Hello,

We sell equipment from a catalogue to universities, technical schools and small workshops. Many of them want to mount their own sensors or a small arm on something that drives. Please design a bare four-wheel robot chassis, battery-driven and commanded by radio or by the customer's computer. We expect to sell 200 a year. Works cost should stay below €4,500.

It carries 50 kg. The payload's centre may lie 150 mm above the mounting points, and 100 mm along or 50 mm across from the middle. Our payload plates take M6 screws in two rows 320 mm apart; the spacing along the rows is yours. The payload also needs 30 W at 12 V, and CAN. The catalogue class is 24 V, 300 W of drive and IP54.

Fully laden, it should reach 8 km/h on the level, climb 1:12 ramps all day, and go up and down a 3 m van ramp of 15 degrees. It must take a 40 mm kerb square on. With one wheel on a 25 mm cable cover, all four must stay on the ground. It must turn round between walls 4 m apart without scuffing vinyl floors. One charge should last four hours of mixed driving.

Students will hit walls. At 1 m/s, laden, only cheap, replaceable parts may suffer. A stop button must cut the drive and hold the vehicle where it stands. The battery must come out with the payload still in place.

It may be at most 1,150 mm long, 620 mm wide and 400 mm high with any antenna folded. It should weigh no more than 45 kg, so that two people can lift it into a van.

Regards

The designer's answer:

**1. What 100 kg asks of 300 W**
I size for 100 kg: the payload and 50 kg of vehicle. With 124 mm wheel radius and 0.03 rolling resistance:
- 1:12 ramp: 981 × (0.083 + 0.03) × 0.124 = 13.8 N·m at the axle.
- 15 degrees: 981 × (0.259 + 0.029) × 0.124 = 35 N·m.

At 3100 rpm, 300 W is 0.92 N·m. Through 20:1 at 90% that gives 16.6 N·m continuously. At 40 A and 0.06 N·m/A it gives 43 N·m for a short time. The van ramp is therefore a short-time duty.

**2. Turning without dragging the tyres**
Skid steering is simplest, but it drags every tyre sideways. On this 625 mm wheelbase and 466 mm track it needs about 0.8 × 981 × 0.3125 / 0.466 × 2 × 0.124 = 130 N·m, and it scuffs floors. I steer the front wheels by 30 degrees inside and 26.5 outside, where the outer angle is still about 3 degrees too large.

**3. One motor, and what it costs in braking**
Four hub motors need four controllers, and a lifted wheel takes its share of the torque with it. The price aim favours one bought transaxle. Its self-locking differential sends all the torque to the wheel that grips, and lets the outer wheel overrun in a driven bend.

The motor's 4 N·m power-off brake gives 80 N·m at the axle, but only the rear wheels brake. Take the laden centre of mass at 350 mm height. Nose first down 15 degrees, the rear axle carries 981 × (0.483 − 0.259 × 350/625) = 332 N and must hold 254 N, a grip of 0.77. Tail first it needs 0.41, or 0.47 with the payload 100 mm forward. The control board therefore refuses more than 8 degrees nose first.

**4. Four wheels on a cable cover**
Independent front arms would follow the cover too, but a rack cannot ride on two arms at once, so bumps would steer the wheels. Instead, one leading arm carries the whole front axle, which rolls ±4 degrees on a 20 mm shoulder screw: 466 × sin 4° = 32 mm between the wheels. The rear axle swings as one on two trailing arms.

Buffers and springs resist roll by about 13.5 N·m per degree. A 25 mm cover asks 3.1 degrees, or 42 N·m, which takes 90 N off a wheel that carries about 120 N unladen.

Four 12.8 N/mm coil-overs sink 12 mm under a centred payload. That leaves 8 mm to the bump stops, a firm ride that keeps the deck low.

**5. A rack that moves with its wheels**
A rack on the frame would steer the wheels at every bump, so rack and servo sit on the axle beam. With the payload forward, each front wheel carries 284 N. The tyre's middle stands 58 mm from the kingpin; with the width of its contact patch I reckon 61 mm. Turning both at standstill then takes at most about 2 × 0.8 × 284 × 0.061 = 28 N·m. The servo's 12 N·m on a pinion of 19.5 mm radius gives 615 N, or 60 N·m over the 98 mm knuckle arms.

**6. A battery that drops out**
A battery lifted out from above would mean removing the payload. The 88 mm high pack hangs between the axles on a pan, released by two plugs and four screws from below. A sealed tub for the electrics stands over it, and the deck closes the stack at 343 mm. The top rails lie 320 mm apart, directly under the M6 posts.

**7. Steel, although it is heavier**
The frame uses 4.8 m of 25 × 25 × 1.5 mm S235 tube, about 5.2 kg. Aluminium with 3 mm walls would save about 2 kg, but is harder to weld and softens beside the welds. The price aim decides for steel.

At three times its weight, the payload puts 147 N on each post. The two rear posts then bend a rail by 53 N·m at the upright: 53,000 / 1042 mm³ = 51 MPa. A payload at the limits of its offsets nearly doubles this, which S235 still bears.

**8. A bumper that gives first**
At 1 m/s the laden vehicle carries 50 J. A rigid mounting would pass this to the frame. Each bumper bracket has two kinked straps that fold over 9 mm. I estimate 3 to 3.8 kN per bracket and 64 J for the pair. The 4 mm S355 cheeks behind are meant for 5 kN each. The brackets unbolt.

**9. Wheels without air**
Airless rubber tyres cannot puncture. The 140 mm bore stretches by 3% onto the rim's drum; passing a fixed 167 mm flange would take 19%. The inner flange is therefore a separate ring with six screws. Sixteen keys on the drum carry the torque.

Each front wheel runs on two 6001 bearings. The axle bolt's full 12 mm shank enters the knuckle, so that the thread is spared the bending.

**10. Keeping water and cables in order**
The tub has eleven coded bulkhead sockets and a membrane vent, and the hatch closes it on a gasket squeezed by 30%. The harness is made on the bench. Battery power runs in 6 mm² wire through a 40 A fuse, main switch and contactor. The motor's leads hang in an S over the rear pivot, and the servo's lead has slack for the front axle. The stop button opens the circuit that feeds the coils of contactor, steering relay and brake.

**Making, at 200 a year**
- Frame, axle beam and arms: sawn tube and laser-cut plate, welded in jigs and powder coated. Pivot bores are reamed after welding.
- Panels, deck, tub and pan: 5052 sheet, 2 or 3 mm, laser-cut and folded without dedicated press tools.
- Rims: A356 gravity die castings, 400 front and 400 rear, with machined hubs. Tyres: moulded, 800.
- Knuckles: milled 7075, one shape for both sides.
- Axle bolts, sleeves, posts and tie rods: turned.
- Lamp housings: powder-printed PA12.
- Bought: transaxle, servo, rack, dampers, battery, motor controller, bearings and fasteners.

**Assembly and service**
1. Pin the front axle to its arm and bolt both to the frame; bolt on the rear arms.
2. Lift in the transaxle; fit rack, servo, coil-overs, knuckles and tie rods; set the toe.
3. Lower in the wired tub and plug in the outside leads.
4. Fit rear panel, nose, side panels, chin and bumper.
5. Fit wheels, deck and posts, then raise the battery.

A lever releases the brake so that a dead vehicle can be pushed.

**Check against the brief**
- Mass 45 kg: missed. I estimate 49.6 kg; the steel frame is part of it. The frame must become aluminium after all, for about 2 kg, with its steel cheeks bolted on instead of welded; the rest, and what a tail bumper adds, has to be found in the other parts, at more cost. The cheeks' bolted joints have to be worked out, and so do the lugs and brackets, which are steel and welded to the tubes.
- Size: met, at 1010 × 550 × 351 mm of the allowed 1150 × 620 × 400, over guard, rear shaft ends and posts.
- Payload 50 kg and its offsets: rail strength met, in aluminium too: 53,000 / 1735 mm³ = 31 MPa, nearly doubled at the offsets, and 6082-T6 keeps about 125 MPa beside its welds, but their fatigue has to be worked out. Stability at the limits: to be tested. The front axle resists only once the body leans, so with the payload forward and outward the inner rear wheel lifts at about (412 × 233 − 981 × 25) / (981 × 350 − 569 × 124) = 0.26 g. The roll stops catch the body 4 degrees later, and it tips at about 0.5 g. Bends at 0.25 g would leave almost no margin, so the board must keep them to 0.13 g, half the lifting value, with any cross slope counted in; tight bends get slower. That limit isn't in the model yet.
- M6 rows 320 mm apart: met. 12 V and CAN: met, 36 W where 30 are asked. Command by radio or computer: met, by the 2.4 GHz receiver or CAN at the data socket.
- 24 V, 300 W: met. IP54: to be tested.
- 8 km/h: met, 193 rpm gives 9 km/h.
- 1:12 all day: met, 13.8 of 16.6 N·m.
- 15 degree ramp: climbing takes 35 of 43 N·m, but a start on it 39. That is close, with the 90% assumed: a laden start is to be tested, and needs a higher gear ratio if it fails. Descent is tail first only, and needs a grip of up to 0.47; on wet metal to be tested. Climbing asks slightly more: with 540 N on the rear axle and 408 N on the front, (254 + 0.03 × 408) / 540 = 0.49. A smooth ramp therefore needs grit strips under both tracks. Two self-adhesive ones, 3 m long and 150 mm wide, come with every vehicle; they are to be tested wet.
- 40 mm kerb: to be tested. With the payload forward, lifting the front takes 569 N × 0.04 m = 23 J, so it needs a run-up of at least 0.68 m/s.
- 25 mm cable cover: met, 32 mm.
- Turning within 4 m: met, about 3.4 m over the bumper corners.
- Floor scuffing: to be tested. At full lock the outer wheel would roll freely at 23.6 degrees, not 26.5, so the rack's place or the knuckle arms must be corrected first.
- Four hours: to be tested. The pack holds 720 Wh, and I estimate 150 W for level driving at 8 km/h: 981 N × 0.03 × 2.2 m/s = 65 W at the wheels, the rest for losses, electronics and the payload's supply.
- Wall at 1 m/s: nose first, to be tested. A corner hit folds mainly one bracket, good for about 32 of the 50 J; how much further its straps must fold has to be worked out. Tail first, missed: nothing there is made to crush, and the side panels' legs take the blow. The tail needs a bumper on folding straps like the nose's, and the same test; 140 mm of length is free for it. How its straps reach the frame past the deck's lip, and leave the stop button and the antenna free, has to be worked out.
- Stop button: cutting the drive is met, as it cuts both. For holding, 80 N·m covers the 31 N·m of the van ramp, but the tyres' grip there stays open until the grit strips are tested.
- Battery change under the payload: missed. With 100 mm under the pan the vehicle must be raised to reach the screws. Laden it also sinks by about 15 mm, and the 85 mm left are too few for a pack that is 93 mm high with its pan and screws. A stand with its own jack, open toward the nose for the pack, must lift and hold the 100 kg by the sills, and a catch the pan once its screws are out. The jack, the catch and the pads, which must clear the screws under the sills, have to be worked out.
- Works cost below €4,500: not shown; every part and the labour have to be priced. One motor, folded sheet and bought units serve it; the aluminium frame, tail bumper, battery stand and grit strips add to it.

The model that follows doesn't yet have the aluminium frame, the savings in other parts that bring it down to 45 kg, the tail bumper, the battery stand with its catch, the grit strips, the corrected steering, the nose straps that fold further and the board's limit in bends. I won't release it for sale until all of them are in, the open sums and the costing are done and the open tests are passed.

design.py (build123d, millimetres) builds the pieces and their assembly, and ends with product, the parts list, where each made piece names the folder of its shop programs. Its other words: bodies: what moves as one, the first standing still; joins: how the copies of a body hold; joints: a tree, each at 0 in the pose drawn; stops: copies that meet at the end of a range; loops: pins that close a linkage; couples: gears, screws, belts and cables; rolls: how it runs on the floor; springs: their two ends; cables: drawn only; order: each copy with the way it comes from, and how far; show: about six seconds of the product at work; along: threaded on before the wire is fixed; slings: cloth or cord fast to two bodies; bends: pressed aside as the other moves; carries: the load of its use; yearly: how many are made in a year; spec: the ratings, loads, sizes and flows of such a product; drives: what moves each axis; tools: tool points with their payload; unit: two parts of one bought reducer or screw. Part 1 of 4:

FILE: design.py
"""Four-wheel UGV chassis for 50 kg: a rolling front axle with rack steering on a leading arm, a transaxle on trailing arms, four coil-overs.

The nose points to -x and the left side is -y. Body panels are drawn about the vehicle's origin, on the floor midway between the axles.
"""

from functools import cache
from math import acos, atan2, cos, degrees, hypot, radians, sin, tan

from build123d import *


SIDES = LEFT, RIGHT = -1, 1
X, Y, Z = Vector(1, 0, 0), Vector(0, 1, 0), Vector(0, 0, 1)
SKIN, PLATE = 2, 3  # the two sheet thicknesses
CLEAR = {3: 3.4, 4: 4.5, 5: 5.5, 6: 6.6, 8: 8.4}  # clearance holes
CLINCH = {4: (5.4, 7.9, 2), 5: (6.4, 8.7, 2), 6: (8.7, 11, 4)}  # self-clinching nuts: hole, body, height
RIVNUT_D, RIVNUT_HEAD, RIVNUT_RIM, RIVNUT_L = 9, 13, 1.5, 13  # flat-head M6 rivet nut
WASHERS = {12: (13, 24, 2.5), 16: (17, 30, 3)}  # ISO 7089: bore, outside, thickness
PAN_WASHER, POST_WASHER = (6.4, 18, 1.6), (8.1, 14, 1)  # ISO 7093 and DIN 988
PLAY, LEAD_IN = 0.2, 0.3  # end play of every pivot; chamfer of every sleeve
FORK_PLAY = 0.3  # every fork is so much wider than the sleeve, eye or lug that goes into it, until its bolt draws it shut
HEADS = {3: (5.7, 1.65, 2), 4: (7.6, 2.2, 2.5), 5: (9.5, 2.75, 3), 6: (10.5, 3.3, 4)}  # ISO 7380: across, high, key
HEXAGONS = {4: (7, 2.8, 3.2, 5), 6: (10, 4, 5.2, 7), 12: (18, 7.5, 10.8, 14.4), 16: (24, 10, 14.8, 19.6)}  # flats, bolt head, nut, lock nut
FLANGE_HEAD, FLANGE_THREAD = (13, 8, 17, 1.5), 22  # M8 flange bolts and nuts: flats, height, flange and its thickness
UP = (Align.CENTER, Align.CENTER, Align.MIN)
DOWN = (Align.CENTER, Align.CENTER, Align.MAX)

# Wheels
AXLE_X, WHEEL_Y, TYRE_R, TYRE_HALF, SHOULDER_R = 312.5, 233, 124, 25, 112
AXLE_Z = TYRE_R
CROWN_R = (TYRE_HALF ** 2 + (TYRE_R - SHOULDER_R) ** 2) / (2 * (TYRE_R - SHOULDER_R))
CELLS, CELL_D, CELL_R, TREAD_DEPTH, SIPE_W, SHOULDER_LEAN = 16, 25, 97.5, 1.5, 1.2, 28
CROWN_LINE = ((-11, -3), (-6, -3), (-2, 2), (3, 2), (7, -3), (11, -3))  # tread lines as (along, across); three patterns repeat
SHOULDER_LINES = ((((-11, -1), (-3, -1), (1, 2.5), (11, 2.5)), ((-9, -4.5), (-1, -4.5), (3, -1), (9, -1))),
                  (((-11, 2.5), (-7, 4), (6, 4), (11, -1)), ((-5, 0.5), (4, 0.5)), ((-4, -3), (5, -3))))
FLANGE_R, RIM_HALF, BEAD_R, BEAD_HALF, DISH_R = 83.5, 27, 72, 23, 48
HUB_R, HUB_IN, HUB_OUT, HUB_LEAD, DRAFT = 19.5, -20, 25, 0.5, 3
DISH = [(DISH_R, 0), (DISH_R + 0.4, 6), (63.5, 21.5), (67.5, 22), (68, 25.5), (69.5, RIM_HALF), (FLANGE_R - 1, RIM_HALF), (FLANGE_R, RIM_HALF - 1),
        (FLANGE_R - 0.1, BEAD_HALF + 0.6), (BEAD_R, BEAD_HALF)]  # the rim's outer face, from the spokes to the flange
TYRE_SEAT = [(BEAD_R - 0.8, 4 - BEAD_HALF), (BEAD_R - 2.3, -BEAD_HALF)]  # the full width, with draft and a lead-in
RIM_HOLLOW = [(67.3, -BEAD_HALF), (66.6, 17), (53.5, 4), (53, -3), (DISH_R + 0.2, -3)]
TYRE_GRIP, TYRE_LEAD, TYRE_KEY = 2, 1.5, (2.5, 5)  # the bore is stretched by 3%; keys so high and wide, one to a cell, carry the torque
RING_SCREWS, RING_PCD, RING_BORE, RING_BOSS, RING_TAP, RING_DRILL = 6, 127, 117, 9, 11, 15  # the inner flange is screwed on behind the tyre
RING_SPOTS = [(RING_PCD / 2 * cos(radians(a)), RING_PCD / 2 * sin(radians(a))) for a in range(0, 360, 360 // RING_SCREWS)]
SPOKES, SPOKE_ANGLE, WEB_T, SPOKE_RIB, SPOKE_ROOT = 3, 72, 3, 2, 15
BEARING_BORE, BEARING_D, BEARING_W, BEARING_RING, BEARING_SEAT = 12, 28, 8, 17.1, 27.98  # sealed 6001 in an N7 seat
HUB_BORE, SPACER_D, COLLAR_L, SEAT_FLOAT = 23, 16, 3, 0.2  # the outer bearing is set by the spacer, not by its shoulder
AXLE_PILOT, AXLE_RELIEF, AXLE_THREAD_L = 8, 3, 15  # the full shank enters the knuckle and takes the bending
SHAFT_D, KEY_W, KEY_L, KEYWAY_TO = 17, 5, 36, 10.8  # DIN 6885 key
SPACER_BORE, HUB_SPACER_L = BEARING_BORE + 0.2, HUB_OUT - HUB_IN - 2 * BEARING_W
AXLE_AF, AXLE_HEAD, AXLE_SHOULDER = 18, 8, 3
AXLE_SEAT = 11.975  # under 8 um of zinc it is 12 g6, and slips through both bearings into the pilot
AXLE_GRIP = HUB_OUT - HUB_IN + COLLAR_L
AXLE_SHANK = AXLE_GRIP + AXLE_PILOT
AXLE_L = AXLE_SHANK + AXLE_RELIEF + AXLE_THREAD_L
AXLE_BOLT = [(0, -AXLE_L), (4.8, -AXLE_L), (6, 1.2 - AXLE_L), (6, AXLE_THREAD_L - AXLE_L), (4.7, AXLE_THREAD_L - AXLE_L),
             (4.7, -AXLE_SHANK), (AXLE_SEAT / 2, -AXLE_SHANK), (AXLE_SEAT / 2, 0), (SPACER_D / 2, 0), (SPACER_D / 2, AXLE_SHOULDER), (10.5, AXLE_SHOULDER),
             (10.5, AXLE_SHOULDER + AXLE_HEAD - 1.2), (8.5, AXLE_SHOULDER + AXLE_HEAD), (0, AXLE_SHOULDER + AXLE_HEAD)]

# Frame of square tube
TUBE, TUBE_WALL, TUBE_R, VENT_D = 25, 1.5, 2, 4
RAIL_Y, RAIL_TOP, RAIL_FRONT, RAIL_REAR, SILL_BOTTOM = 160, 336.5, -430, 453, 103.5
RAIL_Z, RAIL_BOTTOM, RAIL_INNER = RAIL_TOP - TUBE / 2, RAIL_TOP - TUBE, RAIL_Y - TUBE / 2
SILL_Z, SILL_TOP = SILL_BOTTOM + TUBE / 2, SILL_BOTTOM + TUBE
UPRIGHT_X = (-112, 135)
BAY_X, BAY_FRONT, BAY_REAR = sum(UPRIGHT_X) / 2, UPRIGHT_X[0] - TUBE / 2, UPRIGHT_X[1] + TUBE / 2
SILL_SCREWS, CROSS_SCREW_Y, TAIL_SCREW_OFF, FOOT_SCREW_Y, MID_CROSS_X = (-100, 0, 100), 80, 3, 118, 215
CHEEK_Y, CHEEK_T, CHEEK_FRONT, CHEEK_TOP, CHEEK_LAP = 72.5, 4, -470, 256, 20  # of S355: each bears 5 kN from the bumper without yielding
CHEEK_FACE, CHEEK_HOLE, CHEEK_HOLE_D, CHEEK_FILLET = CHEEK_Y + CHEEK_T, (-225, 150), 56, 10
CHEEK_POST, CHEEK_SLOTS, CHEEK_SLOT = (-425, -401), ((-321.5, 232), (-307.5, 229)), (12, 3)
RACK_WINDOW, RACK_WINDOW_R = ((-403, 138), (-392, 138), (-384, 206), (-403, 182)), 20  # centres of its corners; opened for the rack's travel and roll
AXLE_GATE, GATE_R = (-341, -281, 188), (30, 10)  # front, rear and top; the two corners
BELLY_REAR, BELLY_LIP, BRIDGE_X, DRAIN_D, RIB_X, RIB_W = -369, 10, (-234, -206), 40, -277, 10

# Suspension; pivots and eyes as (x, z)
FRONT_PIVOT, REAR_PIVOT = (-160, 124), (175, 140)
FRONT_EYE, REAR_EYE, FRONT_LEAN, REAR_LEAN = (-175, 273), (170, 280), 45, 35
SHOCK_L, BUMP, DROOP, SHOCK_Y = 150, 25, 6, 125  # unladen length; the stroke from there, in and out
BUMP_GIVE = 5  # the bump stop is met so far before the stroke's end, and bears 1.3 kN there
FRONT_FOOT = (FRONT_EYE[0] - SHOCK_L * cos(radians(FRONT_LEAN)), FRONT_EYE[1] - SHOCK_L * sin(radians(FRONT_LEAN)))
REAR_FOOT = (REAR_EYE[0] + SHOCK_L * cos(radians(REAR_LEAN)), REAR_EYE[1] - SHOCK_L * sin(radians(REAR_LEAN)))
LUG_L, LUG_W, LUG_OFF = RAIL_BOTTOM - FRONT_EYE[1], 26, (TUBE + PLATE) / 2
ARM_H, ARM_WALL, ARM_TAIL, EAR_T, EAR_W, EAR_L, BEAM_HALF, WEB_SPAN = 40, 2, 17, 6, 28, 55, 150, (12, 86)
BOLT_D, SLEEVE_D, SLEEVE_BORE, BOSS_D, PIVOT_TUBE_D = 8, 11.95, 8.2, 22, 21.8
BUSH, THRUST = (12, 14, 12, 20, 1), (12.1, 18, 1)  # bush: bore, outside, length, flange and its thickness; thrust washer
BUSH_D, LONG_SPAN, SHORT_SPAN = BUSH[1], 44, ARM_H  # inside the forks of the arms' pivots and of the kingpins
PIVOT_BOSS, KNUCKLE_H = (span - FORK_PLAY - 2 * (BUSH[4] + THRUST[2]) - PLAY for span in (LONG_SPAN, SHORT_SPAN))
ARM_Y = CHEEK_Y - LONG_SPAN / 2
# The front axle rolls on a shoulder screw ISO 7379 against two rubber buffers, so that all four wheels stay down when one is raised by 30
ROLL, ROLL_PIN, ROLL_HEAD, ROLL_THREAD = 4, (19.96, 120), (30, 14), (16, 22)
ROLL_BUSH, ROLL_SHIM, ROLL_TUBE_D, ROLL_HOLE = (20, 23, 16.5, 30, 1.5), (20.1, 28, 1), 29.8, 30
ROLL_PITCH = (ROLL_PIN[1] + ROLL_SHIM[2]) / 2
ROLL_TUBE_L, ARM_CROSS_X, ARM_CROSS_HALF = ROLL_PITCH - ROLL_SHIM[2] - 2 * ROLL_BUSH[4] - PLAY, ROLL_PITCH - AXLE_X, ARM_Y + TUBE / 2
JAW_Z, JAW_H, JAW_L = ARM_H / 2 / cos(radians(ROLL)) + (ARM_CROSS_HALF + EAR_T) * tan(radians(ROLL)), 22, 66
ROLL_BUFFER, ROLL_BUFFER_STUD, ROLL_PRELOAD, BUFFER_SEAT_W = (20, 15, 2), 18, 0.5, 24  # across, high and its steel plate; 190 N/mm, or 10 N m a degree
ROLL_BUFFER_AT = (8.5 - AXLE_X, ARM_CROSS_HALF - BUFFER_SEAT_W / 2, AXLE_Z + ARM_H / 2 + ROLL_BUFFER[1] - ROLL_PRELOAD)
# 12.8 N/mm: the springs carry the unladen body with 90 N each, sink 12 more under the full load, and still press at full droop
SPRING_D, SPRING_WIRE, SPRING_COILS, SPRING_FREE, SPRING_FROM, SPRING_L = 44, 4.8, 7, 103, 28, 96
DAMPER_D, DAMPER_TOP, GLAND_L, DAMPER_ROD_D, EYE_NECK_D, BUFFER_L = 29, 89, 6, 10, 16, 4
EYE_D, EYE_W, EYE_BALL_D = 26, 10, 18  # spherical eyes
PISTON_TOP = DAMPER_TOP - GLAND_L - DROOP - BUFFER_L
SEAT_D, SEAT_SPIGOT, SEAT_H, SEAT_POCKET, SEAT_POCKET_D, SEAT_SLOT = 46, (33.5, 3), 8, 2, EYE_NECK_D + 0.5, DAMPER_ROD_D + 0.4  # slotted spring seat
SEAT_AT = SPRING_FROM + SPRING_L
SPRING_SEAT = [(0, -SEAT_SPIGOT[1]), (SEAT_SPIGOT[0] / 2 - 0.5, -SEAT_SPIGOT[1]), (SEAT_SPIGOT[0] / 2, 0.5 - SEAT_SPIGOT[1]), (SEAT_SPIGOT[0] / 2, 0),
               (SEAT_D / 2, 0), (SEAT_D / 2, 3), (11, SEAT_H), (0, SEAT_H)]

# Steering; the rack rides on the axle, and its full stroke turns the inner wheel by 30 degrees and the outer by 26.5
KINGPIN_Y, KNUCKLE_R, KNUCKLE_ARM, KNUCKLE_SPLAY, KNUCKLE_TIP_R = 175, 12, 98, 17, 9
STUB_L = WHEEL_Y + HUB_IN - COLLAR_L - KINGPIN_Y
KNUCKLE_FILLET, MOUTH = 8, 0.4
BALL_D, BALL_RISE, BALL_THREAD, SOCKET_D, SOCKET_L = 13, 13, 16.5, 20, 30  # DIN 71802 M8
RACK_X, RACK_Z, RACK_D, RACK_HALF, RACK_STROKE = -396, AXLE_Z + KNUCKLE_H / 2 + BALL_RISE, 16, 39, 46
RACK_TUBE_D, RACK_NECK_D, RACK_SHOULDER = 26, 21, 27  # beyond its shoulder the housing is a neck, over which the boot folds
COLLAR_AT, TEETH_HALF = RACK_HALF + RACK_STROKE, RACK_STROKE + 8  # a collar on the bar butts on the neck at full lock
BOOT_D, BOOT_BORE, BOOT_WALL, BOOT_FOLDS, CUFF_L, CUFF_CLIP_T = 36, 22, 0.5, 10, 4, 0.5  # the folds are 58 long, 12 shut and 104 drawn out
CUP_D, CUP_L, CUP_BACK, CUP_BALL_D, CUP_STUD = 23, 20, 97, 16, (11, 29)  # axial ball joints on the rack's ends; the stud's thread, from the ball
CUP_BALL_Y = CUP_BACK + CUP_L - 7
PINION_R, PINION_RISE, PINION_W, PINION_HUB = 1.5 * 26 / 2, 25, 16, 24  # 26 teeth of module 1.5
LOCK = degrees(RACK_STROKE / PINION_R)
SERVO_X, SERVO_D, SERVO_L, SERVO_FLANGE, SERVO_PITCH, SERVO_PILOT, SERVO_GLAND = -363, 66, 80, (70, 6), 56, (36, 6), (14, 10)
SERVO_SHAFT, SERVO_KEY, SERVO_PLATE, RACK_FLANGE_T = (12, 32), (4, 7.5), (45, 38), 8
SERVO_Z, RACK_AT = RACK_Z + PINION_RISE, RACK_X - SERVO_X
PINION_FACES = (RACK_AT + PINION_W / 2, RACK_AT - PINION_W / 2)
SERVO_SCREWS = [(i * SERVO_PITCH / 2, j * SERVO_PITCH / 2) for i in SIDES for j in SIDES]
ROD_AF, ROD_FROM, ROD_L, ROD_HEXAGON, ROD_THREAD, LOCKNUT_H = 18, 19, 44, 22, 16, 4
ROD_TAP, ROD_DRILL, ROD_SHANK_R, RELIEF_R, RELIEF_L = 13, 18, 5, 3.1, 3
TIE_ROD = [(0, 0), (8.5, 0), (10.5, 1.2), (10.5, ROD_HEXAGON - 2), (8.5, ROD_HEXAGON), (ROD_SHANK_R, ROD_HEXAGON), (ROD_SHANK_R, ROD_L - ROD_THREAD - RELIEF_L),
           (RELIEF_R, ROD_L - ROD_THREAD - RELIEF_L), (RELIEF_R, ROD_L - ROD_THREAD), (4, ROD_L - ROD_THREAD), (4, ROD_L - 0.8), (3.2, ROD_L), (0, ROD_L)]

# Transaxle, about the rear axle's middle
STAGES, LAY_ANGLE, MOTOR_ANGLE = ((0.8, 15, 75), (1.5, 15, 60)), 143, 204  # module and teeth of both stages; the line of centres of each, from +x upward
(MOTOR_PINION_R, LAY_WHEEL_R), (LAY_PINION_R, FINAL_WHEEL_R) = ([module * z / 2 for z in teeth] for module, *teeth in STAGES)
MOTOR_RATIO, FINAL_RATIO = (wheel / pinion for _, pinion, wheel in STAGES)
LAY_AT = Vector(LAY_PINION_R + FINAL_WHEEL_R, 0).rotate(Axis.Z, -LAY_ANGLE)
MOTOR_AT = LAY_AT + Vector(MOTOR_PINION_R + LAY_WHEEL_R, 0).rotate(Axis.Z, -MOTOR_ANGLE)
MOTOR_XY, LAY_XY = (MOTOR_AT.X, MOTOR_AT.Y), (LAY_AT.X, LAY_AT.Y)
MESH_GAP, MOTOR_D, MOTOR_L, MOTOR_FACE = 0.05, 80, 92, 10
AXLE_TUBE_D, CASE_SPLIT, CASE_END, CLUTCH_HUB = 30, 35, 65, 26
AXLE_LUG_HOLES = ((-36, 0), (0, 36))  # before and above the axle
TUBE_END, OUTER_BEARING, CAGE_BEARINGS, GEAR_BEARINGS = 205, 186, (-42, 54), (MOTOR_FACE + 1, 54)
MOTOR_BACK = MOTOR_FACE - MOTOR_L
BRAKE_R, BRAKE_L, LEVER_AT, LEVER_W, LEVER_L, LEVER_RISE, LEVER_THROW, LEVER_PIN = 34, 28, MOTOR_BACK - 21, 8, 110, 55, 30, 4

# Deck
DECK_TOP, DECK_HALF, DECK_FRONT, DECK_REAR, DECK_CLIP = 343, 198, -434, 460, (56, 46)
DECK_X, SPOILER_X, SPOILER_Z, SPOILER_HALF = 12.5, (392, 427), 309, 190.5
POST_X, POST_AF, POST_H, POST_NECK, POST_NECK_L, POST_STUD_L = (-380, -232, 12.5, 257, 397), 10, 7, 8, 3.5, 14
POST_THREAD, POST_DRILL, POST_HOLE = 6, 9.3, 8.6  # the neck only centres it: washer, deck and side panel are clamped onto the rivet nut's head
POST = [(0, -POST_NECK_L - POST_STUD_L), (2.4, -POST_NECK_L - POST_STUD_L), (3, -POST_NECK_L - POST_STUD_L + 0.6), (3, -POST_NECK_L - 2), (2.4, -POST_NECK_L - 2),
        (2.4, -POST_NECK_L), (POST_NECK / 2, -POST_NECK_L), (POST_NECK / 2, 0), (5.8, 0), (5.8, POST_H - 0.6), (4.8, POST_H), (0, POST_H)]
WINDOW = ((262, 36), (321, 124), (376, 86))  # one quarter, from the deck's middle
DECK_SLOT, DECK_SLOT_W = ((128, 65), (243, 65), (267, 101)), 8
DECK_SCREW_QUARTER = ((410, 0), (384, 92), (284, 111), (254, 50), (151, 50), (0, 50))
HATCH_X, HATCH_HALF, HATCH_Z = (-407, 436), 146, DECK_TOP - PLATE - SKIN

# Side panels
SIDE_TOP, SIDE_LEAN, CREASE_Y, CREASE_Z, SKIRT_Y, SKIRT_Z, FLANGE_Y = RAIL_TOP + RIVNUT_RIM + SKIN, 12, 216, 166.5, 178.5, 100, 148
FRONT_ARCH, ARCH_LIP, ARCH_RELIEF = ((-411, 274), (-406, 288), (-194.5, 288), (-159, CREASE_Z)), 12, 2
REAR_ARCH = ((175, CREASE_Z), (175, 249), (228, 298.5), (389, 298.5), (402, 286))
SKIRT_FRONT, SIDE_REAR, JOWL_Y, JOWL_Z, JOWL_REAR = -137, 442, 122, 231, -468
LEG_X, LEG_Y, LEG_Z, LEG_TIP_Z, TOE_Y, TOE_Z = (431, 473), 145, (246, 186), 266.5, 130, 152
LEG_HOLE, LEG_HOLE_D, LEG_STUD = (452, 215.5), 10, (438, 199)

# Nose, chin and headlamps; lamp sizes lie in the corner facet, from the face's top corner
FACE_TOP, FACE_BOTTOM, NOSE_CORNER, NOSE_HALF = (-506, 330), (-530, 256), (-435, 179), 72  # its tabs go between the cheeks with 0.5 to spare on each side
NOSE_SCREWS, NOSE_TAB_X, NOSE_TAB_Z, BROW = ((-413, 300), (-413, 284)), -404, (309, 275), 11
CHIN_TOP_X, CHIN_BOTTOM, CHIN_WING, CHIN_SCREW, CHIN_LEDGE = -517, (-495, 187), (155, 249), (-482, 40), -472
LAMP_OPENING = ((5, -21), (120, -20), (121, -50), (41, -89), (-1, -66))
LAMP_BACK = ((28, -19), (115, -19), (115, -37), (50, -40), (28, -39))
LAMP_DEPTH, LAMP_WALL, LAMP_BACK_T, BEZEL = 22, 2.5, 9, 2
LAMP_PAD_AT, LAMP_PAD, PILOT_D = (-489, 294), (24, 20, 10), 2.3
LAMP_SCREWS = [(LAMP_PAD_AT[0] + s * 6, LAMP_PAD_AT[1] - s * 4) for s in SIDES]
LED_U, LED_V, LED_PITCH, LED_SIZE, LED_STRIP = 73, -28.5, 35, (10, 14), (86, 18)
LAMP_RIB_W, LAMP_RIB_V, LAMP_RIB_DEPTH, LAMP_RIB_TIPS = 22, -37, 14, ((27, -81), (50, -83))

# Bumper
BUMPER_X, BUMPER_HALF, BUMPER_Z, BUMPER_RETURN, BUMPER_SHELF = -515, 219, (98, 171), 15, 100
GRILLE_D, GRILLE_PITCH, GRILLE_ROW, GRILLE_TOP = 8, 32.5, 9.3, 152.5
GUARD_X, GUARD_HALF, GUARD_LEG, GUARD_Z, GUARD_R, GUARD_BEND, GUARD_FOOT_X, CORE_T = -537, 111, 30, (89, 171, 202), 25, 6, -480, 10
GUARD_STUD_Y, GUARD_STUD_Z, GUARD_SPACER_D, GUARD_SPIGOT_D = 96, (124, 154), 15.8, 11
BRACKET_Z, BRACKET_CABLE_X, GROMMET_D = sum(GUARD_STUD_Z) / 2, -492, 16  # the hole passes the lamp's plug
# Two kinked straps in each bracket fold at 3 to 3.8 kN. Over 9 mm the pair of brackets takes 64 J, which is the laden vehicle at 1.1 m/s, and the frame stays straight
CRUSH, STRAP_L, STRAP_KINK, STRAP_W, BRACKET_TAB = 9, 28, 9, 5, (20, 48)
BRACKET_BOLTS, BRACKET_FLOAT = [(CHEEK_FRONT - CRUSH + STRAP_L + BRACKET_TAB[0] / 2, z) for z in GUARD_STUD_Z], 1
SHELF_SCREW_X, SHELF_SCREW_Y = -499, 53  # set back from the bumper's bend and driven from below into a nut
SPOT_Y, SPOT_Z, SPOT_PITCH, SPOT_SIZE = 171, 131, 58, (46, 27, 18)
GUARD_STUDS = [(s * GUARD_STUD_Y, z) for s in SIDES for z in GUARD_STUD_Z]
SPOT_SCREWS = [(s * SPOT_Y + i * SPOT_PITCH / 2, SPOT_Z) for s in SIDES for i in SIDES]
SHELF_SCREWS = [(SHELF_SCREW_X, s * SHELF_SCREW_Y) for s in SIDES]
GUARD_SPACER_L = BUMPER_X - GUARD_X - PLATE

# Battery, tub and electrics
BATTERY, BATTERY_PORT_Z, BATTERY_POCKET, BATTERY_TAP = (210, 244, 88), 62, (32, 14), 12  # the sealed pack drops out downward on its pan
BATTERY_SCREWS = [(i * 90, j * 100) for i in SIDES for j in SIDES]
PAN_TOP, PAN_HALF, PAN_WALL = SILL_BOTTOM - RIVNUT_RIM, BATTERY[1] / 2 + 5, 24
TUB_X, TUB_HALF, TUB_BOTTOM, TUB_TOP, TUB_RIM, GASKET_T, GASKET_W = (-97, 120), 135, 202, 332.4, 13, 8, 8  # the rim squeezes the gasket by 30%
TUB_FLOOR, TUB_LEG_W, TUB_FOOT_L, TUB_FOOT_Z = TUB_BOTTOM + SKIN, 35, 27, SILL_TOP + RIVNUT_RIM + SKIN
GASKET_OUTSIDE, GASKET_INSIDE = ((TUB_X[1] - TUB_X[0] - 4 * SKIN - 2 * w, 2 * TUB_HALF - 4 * SKIN - 2 * w, 11 - w) for w in (0, GASKET_W))
LANE_Y, LANE_Z, BEND = (-85, -50, -15, 15, 50, 85), 300, 3.3  # six holes in each end of the tub, for coded sockets and a vent; cables bend at so many diameters
PORT_D, PORT_FLANGE, PORT_BACK, PORT_NOSE, PORT_NUT = 20, (26, 3), 14, 19, (24, 5)
PORT_WASHER, PORT_SEAT = 1.2, 1  # sealing washer, free and squeezed
PLUG_D, PLUG_L, PLUG_THREAD, VENT_THREAD = 24, 34, 9, 10
POWER, PHASE, CORE, SIGNAL = 4.4, 3.7, 3, 1.5  # single cores of 6, 4, 1.5 and 0.33 mm2
THIN, PAIR, WIDE = 4, 4.5, 6.5  # sheathed cables
TWIN, TRIPLE = 2.45, ((-2.3, -1.3), (2.3, -1.3), (0, 2.7))  # where leads that share a plug lie in it
BOARD, BOARD_AT, BOARD_HOLES, STANDOFF_L, STANDOFF_D = (100, 110, 1.6), (-30, -62), (90, 100), 10, 4.2
BOARD_TOP = TUB_BOTTOM + STANDOFF_L + BOARD[2]
PLUGS = {  # on the control board
    "receiver": (-35, 48), "converter": (-21, 48), "supply": (-3, 48), "steering": (24, 48),
    "left headlamp": (-43, -36), "left lamp": (-43, -24), "right lamp": (-43, -2), "right headlamp": (-43, 10),
    "contactor": (43, 18), "host": (43, 3), "stop": (43, -8), "controller": (43, -20), "brake": (43, -36),
}
UNITS = {  # on the tub's floor: middle, case, screw pitch along y
    "Motor controller": ((66, -50), (76, 84, 36), 100), "Contactor": ((84, 75), (44, 36, 52), 50), "Main fuse": ((38, 75), (24, 36, 22), 50),
    "Converter": ((-8, 75), (52, 36, 22), 50), "Receiver": ((-60, 75), (38, 36, 14), 50),
}
CROSS_UNITS = {"Bus bar": ((-30, 12), (16, 50, 14), 64), "Fuse block": ((70, 26), (24, 44, 30), 58)}  # turned, with their screws along x
UNIT_EAR = 3
SMA_D, SMA_PITCH, SMA_HOLE, SMA_L, SMA_BACK, SMA_NUT, COAX = 6.35, 0.706, 6.5, 11, 14, (8, 2), 2.5  # SMA bulkhead, 1/4-36, on RG316
SMA_SEAT, SMA_PLUG_L, TUB_COAX_AT, ANTENNA_AT = 5, 18, (20, 262), (100, 290)  # thread that a plug takes; in the tub's right wall as (x, z), in the rear panel as (y, z)
WHIP_D, WHIP_L, WHIP_AT, WHIP_PIN, WHIP_SWING = 10, 150, 8, 1.5, 90  # stowed behind the tail; raised, it stands 90 over the posts
PANEL_X, PANEL_FLANGE, PANEL_LIP, CONTROL_Y, CONTROL_Z = 449, 24, 20, 34, (200, 250)  # the tail legs stand out further than the controls


def side_y(z):
    """Half the body's width at height z above the crease."""
    return CREASE_Y - (z - CREASE_Z) * tan(radians(SIDE_LEAN))


def at(point, axis=Z, x_dir=None):
    return Location(Plane(origin=point, x_dir=x_dir, z_dir=axis))


def across(spot, y, axis=-Y):
    """A place given as (x, z), with its own x along the vehicle."""
    return at((spot[0], y, spot[1]), axis, X)


def frontal(x, spots, axis=X):
    return [at((x, y, z), axis, Y) for y, z in spots]


def plane_through(a, b, c, toward):
    normal = (Vector(b) - Vector(a)).cross(Vector(c) - Vector(a)).normalized()
    normal = normal if normal.dot(toward) > 0 else -normal
    return Plane(origin=a, x_dir=Z.cross(normal), z_dir=normal)


def on_plane(plane, y, z, out=0):
    """The point at y and z that stands so far out of a plane."""
    n, o = plane.z_dir, plane.origin
    return Vector(o.X + (out - n.Y * (y - o.Y) - n.Z * (z - o.Z)) / n.X, y, z)


def reflected(v):
    return Vector(v.X, -v.Y, v.Z)


def mirrored(points):
    """The outline that these points make with their mirror images across the middle plane."""
    return [*points, *((x, -y, z) for x, y, z in reversed([tuple(p) for p in points]))]


def quarters(points):
    return sorted({(DECK_X + i * x, j * y) for x, y in points for i in SIDES for j in SIDES})


def edges_near(edges, points):
    return [edges.sort_by(lambda e: (e.center() - Vector(p)).length)[0] for p in points]


FACET = plane_through((FACE_TOP[0], -NOSE_HALF, FACE_TOP[1]), (FACE_BOTTOM[0], -NOSE_HALF, FACE_BOTTOM[1]), (NOSE_CORNER[0], -NOSE_CORNER[1], SIDE_TOP), -X)
JOWL_TOP = FRONT_ARCH[0][1]
DECK_SCREWS = quarters(DECK_SCREW_QUARTER)
PAN_SCREWS, FOOT_SCREWS = ([(x, s * y) for x in UPRIGHT_X for s in SIDES] for y in (CROSS_SCREW_Y, FOOT_SCREW_Y))
PANEL_SCREW_X = RAIL_REAR - TUBE / 2 - TAIL_SCREW_OFF
UNIT_SCREWS = [(x, y + s * pitch / 2) for (x, y), _, pitch in UNITS.values() for s in SIDES] + [(x + s * pitch / 2, y) for (x, y), _, pitch in CROSS_UNITS.values() for s in SIDES]
BOARD_SCREWS = [(BOARD_AT[0] + i * BOARD_HOLES[0] / 2, BOARD_AT[1] + j * BOARD_HOLES[1] / 2) for i in SIDES for j in SIDES]
INNER_BALL = {s: Vector(RACK_X, s * CUP_BALL_Y, RACK_Z) for s in SIDES}
OUTER_BALL = {s: Vector(-AXLE_X - KNUCKLE_ARM, s * (KINGPIN_Y + KNUCKLE_SPLAY), RACK_Z) for s in SIDES}
ROD_WAY = {s: (OUTER_BALL[s] - INNER_BALL[s]).normalized() for s in SIDES}
ROD_SPAN = (OUTER_BALL[LEFT] - INNER_BALL[LEFT]).length


# ---------------------------------------------------------------- sketches and features that recur

def half_section(*points):
    """A turned outline from (radius, z) corners."""
    with BuildSketch(Plane.XZ) as outline:
        Polygon(*points)
    return outline.sketch


def tube_section(w, h, wall):
    with BuildSketch(Plane.YZ) as section:
        RectangleRounded(w, h, TUBE_R)
        Rectangle(w - 2 * wall, h - 2 * wall, mode=Mode.SUBTRACT)
    return section.sketch


def belt_outline(*circles):
    """Circles ((x, y), radius), given anticlockwise, and the tangents between them."""
    corners = []
    with BuildSketch() as outline:
        for ((x0, y0), r0), ((x1, y1), r1) in zip(circles, circles[1:] + circles[:1]):
            way = atan2(y1 - y0, x1 - x0) - acos((r0 - r1) / hypot(x1 - x0, y1 - y0))
            corners += [(x0 + r0 * cos(way), y0 + r0 * sin(way)), (x1 + r1 * cos(way), y1 + r1 * sin(way))]
            with Locations((x0, y0)):
                Circle(r0)
        Polygon(*corners)
    return outline.sketch


def flat_face(corners):
    return Face(Wire.make_polygon(corners))


def inset(corners, backs):
    """A flat outline whose edge k is moved inward by backs[k]."""
    normal, moved = winding(corners), []
    for k, corner in enumerate(corners):
        before, after = (corner - corners[k - 1]).normalized(), (corners[(k + 1) % len(corners)] - corner).normalized()
        turn = normal.cross(before).dot(after)
        moved.append(corner + (after * backs.get((k - 1) % len(corners), 0) - before * backs.get(k, 0)) / turn)
    return moved


def winding(corners):
    return sum((a.cross(b) for a, b in zip(corners, corners[1:] + corners[:1])), Vector()).normalized()


def folded(t, outside, base, *flanges, radius=None):
    """Sheet t thick, folded through faces that are given by the sharp corners of their outside.

    A flange is (number of the face that it hangs on, corners), with its first two corners on that face's edge. The base is face 0.
    """
    radius = radius or t
    faces = [[Vector(p) for p in base]]
    faces[0] = faces[0] if winding(faces[0]).dot(outside) > 0 else faces[0][::-1]
    backs, bends = [{}], []
    for parent, corners in flanges:
        host, corners = faces[parent], [Vector(p) for p in corners]
        edges = list(zip(host, host[1:] + host[:1]))
        k = min(range(len(host)), key=lambda i: Edge.make_line(*edges[i]).distance_to((corners[0] + corners[1]) / 2))
        along = (edges[k][1] - edges[k][0]).normalized()
        faces.append(corners if (corners[1] - corners[0]).dot(along) < 0 else [corners[1], corners[0], *corners[:1:-1]])
        turn = degrees(atan2(winding(host).cross(winding(faces[-1])).dot(along), winding(host).dot(winding(faces[-1]))))
        reach = radius + t if turn > 0 else -radius
        backs[parent][k] = reach * tan(radians(turn / 2))
        backs.append({0: backs[parent][k]})
        bends.append((parent, k, along, turn, reach))
    normals, faces = [winding(f) for f in faces], [inset(f, b) for f, b in zip(faces, backs)]
    strips = []
    for child, (parent, k, along, turn, reach) in enumerate(bends, 1):
        host, flange, ends = faces[parent], faces[child], []
        for i, j, inward, beside, next_to in ((k, 1, along, k - 1, 1), (k + 1, 0, -along, k + 1, len(flange) - 1)):
            i, beside = i % len(host), beside % len(host)
            step = (flange[j] - host[i]).dot(inward)
            ends.append(host[i] + inward * max(step, 0))
            if step < 0 and next_to not in backs[child]:  # free edges run out flush with the bend's ends
                flange[j] -= inward * step
            elif 0 < step < 2 * t and beside not in backs[parent]:
                host[i] = ends[-1]
        n = normals[parent]
        strips.append((flat_face([*ends, ends[1] - n * t, ends[0] - n * t]), Axis(ends[0] - n * reach, along if turn > 0 else -along), abs(turn)))
    with BuildPart() as sheet:
        for corners, n in zip(faces, normals):
            extrude(flat_face(corners), t, dir=-n)
        for strip, axis, turn in strips:
            revolve(strip, axis, turn)
    return sheet.part


def holes(d, places, depth=PLATE + 1):
    """Round holes through one wall of the piece that is being built."""
    with Locations(*places):
        Hole(d / 2, depth)


# ---------------------------------------------------------------- frame

@cache
def make_top_rail():
    with BuildPart() as rail:
        extrude(Pos(RAIL_FRONT) * tube_section(TUBE, TUBE, TUBE_WALL), RAIL_REAR - RAIL_FRONT)
        holes(RIVNUT_D, [(x, 0, TUBE / 2) for x in POST_X])
    return rail.part


@cache
def make_sill():
    with BuildPart() as sill:
        extrude(tube_section(TUBE, TUBE, TUBE_WALL), (BAY_REAR - BAY_FRONT) / 2, both=True)
        holes(RIVNUT_D, [(x, 0, -TUBE / 2) for x in SILL_SCREWS])
    return sill.part


def vented_tube(length, vents=(0,)):
    with BuildPart() as tube:
        extrude(tube_section(TUBE, TUBE, TUBE_WALL), length / 2, both=True)
        holes(VENT_D, [(x, 0, -TUBE / 2) for x in vents])
    return tube.part


@cache
def make_upright():
    return vented_tube(RAIL_BOTTOM - SILL_TOP)


@cache
def make_cross_tube():
    """Its vents lie over the cables, and take their clips."""
    return vented_tube(2 * RAIL_INNER, LANE_Y)


@cache
def make_mounting_tube():
    """The tub stands on it, and the battery's pan hangs under it."""
    with BuildPart() as tube:
        extrude(tube_section(TUBE, TUBE, TUBE_WALL), RAIL_INNER, both=True)
        holes(RIVNUT_D, [(s * y, 0, z) for s in SIDES for y, z in ((FOOT_SCREW_Y, TUBE / 2), (CROSS_SCREW_Y, -TUBE / 2))])
    return tube.part


@cache
def make_tail_tube():
    with BuildPart() as tube:
        extrude(tube_section(TUBE, TUBE, TUBE_WALL), RAIL_INNER, both=True)
        holes(RIVNUT_D, [(s * CROSS_SCREW_Y, -TAIL_SCREW_OFF, TUBE / 2) for s in SIDES])
    return tube.part


@cache
def make_cheek():
    """Side plate of the steering bay: the rack passes through its window, and the axle rises in its gate."""
    (post_front, post_rear), (gate_front, gate_rear, gate_top), lap = CHEEK_POST, AXLE_GATE, BAY_FRONT + CHEEK_LAP
    with BuildPart() as cheek:
        with BuildSketch() as outline:
            Polygon((CHEEK_FRONT, SILL_BOTTOM), (gate_front, SILL_BOTTOM), (gate_front, gate_top), (gate_rear, gate_top), (gate_rear, SILL_BOTTOM),
                    (BAY_FRONT, SILL_BOTTOM), (BAY_FRONT, SILL_TOP), (lap, SILL_TOP), (lap, SILL_TOP + 12), (BRIDGE_X[1] + 4, CHEEK_TOP), (post_rear, CHEEK_TOP),
                    (post_rear, RAIL_BOTTOM), (post_front, RAIL_BOTTOM), (post_front, CHEEK_TOP), (CHEEK_FRONT, 161))
            for corner, r in zip(((gate_front, gate_top), (gate_rear, gate_top), (post_rear, CHEEK_TOP)), (*GATE_R, CHEEK_FILLET)):
                fillet(edges_near(outline.vertices(), [corner]), r)
            add(belt_outline(*((centre, RACK_WINDOW_R) for centre in RACK_WINDOW)), mode=Mode.SUBTRACT)
            for d, spots in ((CLEAR[BOLT_D], [FRONT_PIVOT]), (CLINCH[6][0], BRACKET_BOLTS), (CLEAR[5], NOSE_SCREWS), (CHEEK_HOLE_D, [CHEEK_HOLE])):
                with Locations(*spots):
                    Circle(d / 2, mode=Mode.SUBTRACT)
            with Locations(*CHEEK_SLOTS):
                SlotOverall(*CHEEK_SLOT, rotation=90, mode=Mode.SUBTRACT)
        extrude(amount=CHEEK_T / 2, both=True)
    return cheek.part


@cache
def make_belly_plate():
    """Lies under the cheeks with a lip on each side; it ties them behind the bumper and shields the rack."""
    with BuildPart() as plate:
        with BuildSketch():
            RectangleRounded(BELLY_REAR - CHEEK_FRONT, 2 * (CHEEK_FACE + BELLY_LIP), 4)
            Circle(DRAIN_D / 2, mode=Mode.SUBTRACT)
        extrude(amount=-SKIN)
    return plate.part


@cache
def make_cheek_rib():
    """Stiffens a cheek behind its gate."""
    with BuildPart() as rib:
        with BuildSketch():
            Trapezoid(CHEEK_TOP - SILL_BOTTOM, RIB_W, 60, align=(Align.CENTER, Align.MIN))
        extrude(amount=PLATE / 2, both=True)
    return rib.part


@cache
def make_bridge():
    """Ties the cheeks' upper edges."""
    with BuildPart() as bridge:
        Box(BRIDGE_X[1] - BRIDGE_X[0], 2 * CHEEK_Y, PLATE, align=DOWN)
    return bridge.part


@cache
def make_pivot_lug():
    """Makes a fork for the front arm with the cheek; it butts on the mounting tube and laps its top."""
    butt, foot, step = BAY_FRONT - FRONT_PIVOT[0], SILL_BOTTOM + TUBE_R - FRONT_PIVOT[1], SILL_TOP - FRONT_PIVOT[1]
    with BuildPart() as lug:
        with BuildSketch() as outline:
            Polygon((-14, -14), (butt, foot), (butt, step), (butt + CHEEK_LAP, step), (butt + CHEEK_LAP, step + 12), (-14, 14))
            fillet(outline.vertices().group_by(Axis.X)[0], 10)
            Circle(CLEAR[BOLT_D] / 2, mode=Mode.SUBTRACT)
        extrude(amount=PLATE / 2, both=True)
    return lug.part


@cache
def make_pivot_bracket():
    """Clevis of a rear arm, about its pivot."""
    back, half, high = BAY_REAR - REAR_PIVOT[0], LONG_SPAN / 2 + PLATE, 15
    legs = [(0, [(back, s * half, -high), (back, s * half, high), (high, s * half, high), (high, s * half, -high)]) for s in SIDES]
    with BuildPart() as bracket:
        add(folded(PLATE, -X, mirrored([(back, half, -high), (back, half, high)]), *legs))
        fillet(bracket.edges().filter_by(Axis.Y).group_by(Axis.X)[-1], 8)
        holes(CLEAR[BOLT_D], [across((0, 0), s * half) for s in SIDES])
    return bracket.part


@cache
def make_shock_lug():
    with BuildPart() as lug:
        with BuildSketch():
            Circle(LUG_W / 2)
            Rectangle(LUG_W, LUG_L, align=(Align.CENTER, Align.MIN))
            Circle(CLEAR[BOLT_D] / 2, mode=Mode.SUBTRACT)
        extrude(amount=PLATE / 2, both=True)
    return lug.part


# ---------------------------------------------------------------- arms, pivots and steering


@cache
def make_arm_tube():
    """One side of the front arm, about its pivot."""
    reach = FRONT_PIVOT[0] - ARM_CROSS_X - ARM_H / 2
    with BuildPart() as tube:
        extrude(Pos(-reach) * tube_section(TUBE, ARM_H, ARM_WALL), reach + ARM_TAIL)
        holes(BOSS_D, [across((0, 0), 0)], TUBE)
    return tube.part


def roll_beam(half):
    with BuildPart() as tube:
        extrude(tube_section(ARM_H, ARM_H, ARM_WALL), half, both=True)
        holes(ROLL_HOLE, [across((0, 0), 0)], ARM_H)
    return tube.part


@cache
def make_arm_cross_tube():
    return roll_beam(ARM_CROSS_HALF)


@cache
def make_axle_beam():
    return roll_beam(BEAM_HALF)


@cache
def make_roll_stop():
    """Caps the arm's cross tube; its jaw reaches over the axle beam, carries a buffer's seat, and ends the roll when the buffer has given a quarter of its height."""
    half = ARM_H / 2 + 2
    with BuildPart() as stop:
        with BuildSketch() as outline:
            Polygon((half, -half), (half, half), (-half / 2, JAW_Z + JAW_H), (-JAW_L, JAW_Z + JAW_H), (-JAW_L, JAW_Z), (-half - 6, JAW_Z), (-half, -half))
            fillet(outline.vertices(), 3)
            Circle(VENT_D, mode=Mode.SUBTRACT)
        extrude(amount=EAR_T / 2, both=True)
    return stop.part


@cache
def make_buffer_seat():
    """Welded to the inside of a roll stop's jaw, over the axle beam."""
    with BuildPart() as seat:
        with BuildSketch():
            RectangleRounded(BUFFER_SEAT_W, BUFFER_SEAT_W, 1)
            Circle(CLEAR[6] / 2, mode=Mode.SUBTRACT)
        extrude(amount=EAR_T)
    return seat.part


@cache
def make_axle_lug():
    """Foot of a front shock, about its eye; it stands on the axle beam's rear face."""
    face, top, r = ARM_H / 2 - AXLE_X - FRONT_FOOT[0], AXLE_Z + ARM_H / 2 - FRONT_FOOT[1], LUG_W / 2
    with BuildPart() as lug:
        with BuildSketch():
            Circle(r)
            Polygon((-r, 0), (face, top), (face, top - ARM_H + 2 * TUBE_R), (face + 8, top - ARM_H + 2 * TUBE_R), (r, top), (r, 0))
            Circle(CLEAR[BOLT_D] / 2, mode=Mode.SUBTRACT)
        extrude(amount=PLATE / 2, both=True)
    return lug.part


@cache
def make_fork_ear():
    with BuildPart() as ear:
        with BuildSketch():
            Circle(EAR_W / 2)
            Rectangle(EAR_W, EAR_L, align=(Align.CENTER, Align.MAX))
            Circle(CLEAR[BOLT_D] / 2, mode=Mode.SUBTRACT)
        extrude(amount=EAR_T / 2, both=True)
    return ear.part


@cache
def make_trailing_plate():
    """One of the two plates of a rear arm, about its pivot. The transaxle's lug slides up between them."""
    axle, foot = (AXLE_X - REAR_PIVOT[0], AXLE_Z - REAR_PIVOT[1]), (REAR_FOOT[0] - REAR_PIVOT[0], REAR_FOOT[1] - REAR_PIVOT[1])
    front, top = ((axle[0] + x, axle[1] + z) for x, z in AXLE_LUG_HOLES)
    with BuildPart() as plate:
        with BuildSketch() as outline:
            add(belt_outline(((0, 0), 18), (front, 18)))
            add(belt_outline((front, 18), (top, 13), (foot, 14)))
            fillet(edges_near(outline.vertices(), [(front[0] - 13, front[1] + 19)]), 20)
            with Locations(axle):
                Circle(AXLE_TUBE_D / 2 + 2, mode=Mode.SUBTRACT)
            Circle(BOSS_D / 2, mode=Mode.SUBTRACT)
            with Locations(foot, front, top):
                Circle(CLEAR[BOLT_D] / 2, mode=Mode.SUBTRACT)
        extrude(amount=PLATE / 2, both=True)
    return plate.part


@cache
def make_arm_web():
    """Welded between the two plates of a rear arm, it makes them one box against side loads."""
    with BuildPart() as web:
        extrude(Pos(WEB_SPAN[0]) * tube_section(TUBE, TUBE, TUBE_WALL), WEB_SPAN[1] - WEB_SPAN[0])
    return web.part


def ring(d, bore, length):
    """A turned sleeve about its middle, with both ends chamfered inside and out."""
    with BuildPart() as sleeve:
        Cylinder(d / 2, length)
        Hole(bore / 2)
        chamfer(sleeve.edges().filter_by(GeomType.CIRCLE), LEAD_IN)
    return sleeve.part


@cache
def make_roll_tube():
    return ring(ROLL_TUBE_D, ROLL_BUSH[1], ROLL_TUBE_L)


@cache
def make_short_pivot_tube():
    return ring(PIVOT_TUBE_D, BUSH_D, PIVOT_BOSS)


@cache
def make_long_sleeve():
    return ring(SLEEVE_D, SLEEVE_BORE, LONG_SPAN - FORK_PLAY)


@cache
def make_short_sleeve():
    return ring(SLEEVE_D, SLEEVE_BORE, SHORT_SPAN - FORK_PLAY)


@cache
def make_hub_spacer():
    return ring(SPACER_D, SPACER_BORE, HUB_SPACER_L)


@cache
def make_hub_collar():
    return ring(SPACER_D, SPACER_BORE, COLLAR_L)


def knuckle_outline():
    with BuildSketch() as outline:
        add(belt_outline(((-KNUCKLE_ARM, KNUCKLE_SPLAY), KNUCKLE_TIP_R), ((0, 0), KNUCKLE_R)))
        Rectangle(2 * KNUCKLE_R, STUB_L, align=(Align.CENTER, Align.MIN))
        fillet(edges_near(outline.vertices(), [(-KNUCKLE_R, KNUCKLE_R)]), KNUCKLE_FILLET)
    return outline.sketch

@cache
def make_knuckle():
    """About its kingpin, with the wheel toward +y. Turned over, it serves the other side."""
    with BuildPart() as knuckle:
        extrude(knuckle_outline(), KNUCKLE_H / 2, both=True)
        Hole(BUSH_D / 2)
        chamfer(knuckle.edges().filter_by(GeomType.CIRCLE).filter_by(lambda e: abs(e.radius - BUSH_D / 2) < 0.01), MOUTH)
        holes(BOLT_D, [(-KNUCKLE_ARM, KNUCKLE_SPLAY)], KNUCKLE_H)
        bore = half_section((0, 0), (BEARING_BORE / 2 + MOUTH, 0), (BEARING_BORE / 2, MOUTH), (BEARING_BORE / 2, STUB_L), (0, STUB_L))  # reamed pilot, then M12
        revolve(at((0, STUB_L, 0), -Y) * bore, Axis.Y, mode=Mode.SUBTRACT)
    return knuckle.part


def hexagon_bar(af, start, end):
    with BuildPart() as bar:
        with BuildSketch(Plane.XY.offset(start)):
            RegularPolygon(af / 2, 6, major_radius=False)
        extrude(amount=end - start)
    return bar.part


def tapped_hole(d, core, thread, depth):
    """What a drill and a tap take from a blind hole that runs from z = 0 toward +z."""
    return turned((0, 0), (d / 2, 0), (d / 2, thread), (core / 2, thread), (core / 2, depth - 0.3 * core), (0, depth))


@cache
def make_axle_bolt():
    """From the shoulder that bears on the outer bearing's inner ring."""
    with BuildPart() as bolt:
        revolve(half_section(*AXLE_BOLT), Axis.Z)
        add(hexagon_bar(AXLE_AF, AXLE_BOLT[0][1], AXLE_BOLT[-1][1]), mode=Mode.INTERSECT)
    return bolt.part


@cache
def make_tie_rod():
    """Tapped right-hand for the rack's ball stud, and threaded left-hand outboard: a turn of the hexagon changes the toe by 1.5 degrees."""
    with BuildPart() as rod:
        revolve(half_section(*TIE_ROD), Axis.Z)
        add(hexagon_bar(ROD_AF, 0, ROD_L), mode=Mode.INTERSECT)
        add(tapped_hole(BOLT_D, 6.8, ROD_TAP, ROD_DRILL), mode=Mode.SUBTRACT)
    return rod.part


@cache
def make_servo_plate():
    """A channel on the axle beam's front face, with the rack before its web and the servo behind it."""
    (half, high), web, face, top = SERVO_PLATE, SERVO_X - PLATE, -AXLE_X - ARM_H / 2, AXLE_Z + ARM_H / 2
    low, upper, foot = SERVO_Z - high, SERVO_Z + high, top - ARM_H + 2 * TUBE_R
    outline = ((web, upper), (web, low), (web + 9, low), (face - 10, foot), (face, foot), (face, top), (face + 16, top), (face + 16, top + 10), (web + 12, upper))
    with BuildPart() as plate:
        add(folded(PLATE, -X, mirrored([(web, half, low), (web, half, upper)]), *((0, [(x, s * half, z) for x, z in outline]) for s in SIDES)))
        holes(SERVO_PILOT[0] + 0.4, frontal(web, [(0, SERVO_Z)]))
        holes(CLEAR[5], frontal(web, [(y, SERVO_Z + z) for y, z in SERVO_SCREWS]))
    return plate.part


@cache
def make_spring():
    with BuildPart() as spring:
        Cylinder(SPRING_D / 2, SPRING_L, align=(Align.CENTER, Align.CENTER, Align.MIN))
        Hole(SPRING_D / 2 - SPRING_WIRE)
    return spring.part


@cache
def make_spring_seat():
    """Slips sideways round the damper's rod while the spring is slack; the neck of the eye then locks it in its pocket, and keys it by the slot."""
    with BuildPart() as seat:
        revolve(half_section(*SPRING_SEAT), Axis.Z)
        with BuildSketch(Plane.XY.offset(SEAT_H)):
            Circle(SEAT_POCKET_D / 2)
        extrude(amount=-SEAT_POCKET, mode=Mode.SUBTRACT)
        with BuildSketch():
            SlotCenterPoint((SEAT_D / 2, 0), (0, 0), SEAT_SLOT)
        extrude(amount=SEAT_H, both=True, mode=Mode.SUBTRACT)
    return seat.part


# ---------------------------------------------------------------- wheels; z points outward from the wheel's middle plane

def sipes(lines):
    with BuildSketch() as grooves:
        for line in lines:
            Polygon(*line, *((u, v + SIPE_W) for u, v in reversed(line)))
    return grooves.sketch


@cache
def make_tyre():
    """Airless: a ring of round cells with small triangular ones between, under a shallow tread of wavy lines."""
    step, bore = FLANGE_R + 0.3, BEAD_R - TYRE_GRIP
    with BuildPart() as tyre:
        with BuildSketch(Plane.XZ):
            with BuildLine():
                Polyline((SHOULDER_R, TYRE_HALF), (step + 0.5, TYRE_HALF), (step, BEAD_HALF), (bore + TYRE_LEAD, BEAD_HALF), (bore, BEAD_HALF - TYRE_LEAD),
                         (bore, TYRE_LEAD - BEAD_HALF), (bore + TYRE_LEAD, -BEAD_HALF), (step, -BEAD_HALF), (step + 0.5, -TYRE_HALF), (SHOULDER_R, -TYRE_HALF))
                ThreePointArc((SHOULDER_R, -TYRE_HALF), (TYRE_R, 0), (SHOULDER_R, TYRE_HALF))
            make_face()
        revolve(axis=Axis.Z)
        with BuildPart(mode=Mode.PRIVATE) as block:
            for turn, lines in zip((0, 180 / CELLS), SHOULDER_LINES):
                crown = Rot(0, 0, turn) * at((TYRE_R, 0, 0), X, Y)
                extrude(crown * sipes([CROWN_LINE]), TREAD_DEPTH, both=True)
                for over in (0, 180):
                    radial = Rot(over, 0, 0) * Rot(0, 0, turn) * Pos(TYRE_R - CROWN_R)
                    extrude(radial * Rot(0, -SHOULDER_LEAN, 0) * at((CROWN_R, 0, 0), X, Y) * sipes(lines), TREAD_DEPTH, dir=Plane(radial).x_dir, both=True)
        with BuildSketch(mode=Mode.PRIVATE) as triangles:
            Polygon((100.5, 0), (111, -7), (111, 7))
            Polygon((93.5, 0), (85, 4.5), (85, -4.5))
            fillet(triangles.vertices(), 1)
        with BuildSketch(Plane.XY.offset(-RIM_HALF)):
            with PolarLocations(CELL_R, CELLS, 180 / CELLS):
                Circle(CELL_D / 2)
            with PolarLocations(0, CELLS):
                add(triangles.sketch)
            with PolarLocations(bore, CELLS):  # grooves for the rim's keys
                RectangleRounded(2 * TYRE_KEY[0], TYRE_KEY[1], 1)
        extrude(amount=2 * RIM_HALF, mode=Mode.SUBTRACT)
        with PolarLocations(0, CELLS):
            add(block.part, mode=Mode.SUBTRACT, clean=False)
    return tyre.part


@cache
def rim_casting():
    """A keyed drum with one flange, three fan spokes with two raised ribs each, and a solid hub."""
    lean, (key_h, key_w) = tan(radians(DRAFT)), TYRE_KEY
    with BuildPart() as rim:
        with BuildSketch(Plane.XZ) as section:
            Polygon(*DISH, *TYRE_SEAT, *RIM_HOLLOW)
            fillet([v for v in section.vertices() if (round(v.X, 1), round(v.Y, 1)) in (DISH[3], DISH[-1], RIM_HOLLOW[1])], 1.5)
        revolve(axis=Axis.Z)
        with BuildPart(mode=Mode.PRIVATE) as key:
            for z, high, wide in ((BEAD_HALF + 1, key_h, key_w + 0.7), (8 - BEAD_HALF, key_h - 0.7, key_w - 0.7), (TYRE_SEAT[0][1], -1, key_w - 2)):
                with BuildSketch(Plane.XY.offset(z)), Locations((BEAD_R + high, 0)):
                    Rectangle(high + 3.5, wide, align=(Align.MAX, Align.CENTER))
            loft(ruled=True)
        with PolarLocations(0, CELLS):
            add(key.part)
        with BuildPart(mode=Mode.PRIVATE) as boss:
            with BuildSketch(Plane.XY.offset(-BEAD_HALF)) as foot:
                with Locations((RING_PCD / 2 + RING_BOSS / 2, 0)):
                    SlotCenterToCenter(RING_BOSS, RING_BOSS)
                with Locations((RIM_HOLLOW[0][0], 0)):
                    Rectangle(RING_BOSS, 2 * RING_BOSS, align=(Align.MIN, Align.CENTER))
                fillet(edges_near(foot.vertices(), [(RIM_HOLLOW[0][0], s * RING_BOSS / 2) for s in SIDES]), 3)
            extrude(amount=2 * BEAD_HALF, taper=-1)
            revolve(half_section((DISH_R, -BEAD_HALF), (BEAD_R - 3, -BEAD_HALF), (BEAD_R - 3, 21), (66, 20), (DISH_R, 2)), Axis.Z, mode=Mode.INTERSECT)
        with PolarLocations(0, RING_SCREWS):
            add(boss.part)
        with BuildSketch(mode=Mode.PRIVATE) as fan:
            with BuildLine():
                edge = ThreePointArc((15, 10), (29, 13), (43, 27))
                mirror(edge, Plane.XZ)
                RadiusArc((43, 27), (43, -27), hypot(43, 27))
                Line((15, 10), (15, -10))
            make_face()
        with BuildSketch(mode=Mode.PRIVATE) as ribs:
            with BuildLine():
                Polyline((24, 8), (24, 2.5), (45, 2.5))
                RadiusArc((45, 2.5), (40.5, 19.5), -45)
                ThreePointArc((40.5, 19.5), (33, 12.3), (24, 8))
            make_face()
            mirror(about=Plane.XZ)
        with BuildPart(mode=Mode.PRIVATE) as spoke:
            extrude(fan.sketch, SPOKE_ROOT, dir=-Z, taper=DRAFT)
            revolve(half_section((HUB_R, -SPOKE_ROOT), (DISH_R + 3, -WEB_T), (BEAD_R, -WEB_T), (BEAD_R, -RIM_HALF), (HUB_R, -RIM_HALF)), Axis.Z, mode=Mode.SUBTRACT)
            for face in ribs.sketch.faces():
                extrude(face if face.normal_at().Z > 0 else -face, SPOKE_RIB, taper=4 * DRAFT)
        with PolarLocations(0, SPOKES, SPOKE_ANGLE):
            add(spoke.part)
        waist = HUB_R + HUB_OUT * lean
        revolve(half_section((0, HUB_IN), (waist + HUB_IN * lean, HUB_IN), (waist, 0), (HUB_R, HUB_OUT), (0, HUB_OUT)), Axis.Z)
    return rim.part


@cache
def tapped_rim():
    with BuildPart() as rim:
        add(rim_casting())
        screw = tapped_hole(4, 3.3, RING_TAP, RING_DRILL)
        with Locations(*((x, y, -BEAD_HALF) for x, y in RING_SPOTS)):
            add(screw, mode=Mode.SUBTRACT)
    return rim.part


@cache
def make_flange_ring():
    with BuildPart() as flange:
        with BuildSketch():
            Circle(FLANGE_R)
            Circle(RING_BORE / 2, mode=Mode.SUBTRACT)
            with Locations(*RING_SPOTS):
                Circle(CLEAR[4] / 2, mode=Mode.SUBTRACT)
        extrude(amount=PLATE)
    return flange.part


@cache
def make_front_rim():
    seat, lead, outer = BEARING_SEAT / 2, HUB_LEAD, HUB_OUT - BEARING_W - SEAT_FLOAT
    with BuildPart() as rim:
        add(tapped_rim())
        revolve(half_section((0, HUB_IN), (seat + lead, HUB_IN), (seat, HUB_IN + lead), (seat, HUB_IN + BEARING_W), (HUB_BORE / 2, HUB_IN + BEARING_W),
                             (HUB_BORE / 2, outer), (seat, outer), (seat, HUB_OUT - lead), (seat + lead, HUB_OUT), (0, HUB_OUT)), Axis.Z, mode=Mode.SUBTRACT)
    return rim.part


@cache
def make_rear_rim():
    bore, lead = SHAFT_D / 2, HUB_LEAD
    with BuildPart() as rim:
        add(tapped_rim())
        revolve(half_section((0, HUB_IN), (bore + lead, HUB_IN), (bore, HUB_IN + lead), (bore, HUB_OUT - lead), (bore + lead, HUB_OUT), (0, HUB_OUT)), Axis.Z, mode=Mode.SUBTRACT)
        Box(KEYWAY_TO, KEY_W, 2 * RIM_HALF, align=(Align.MIN, Align.CENTER, Align.CENTER), mode=Mode.SUBTRACT)
    return rim.part
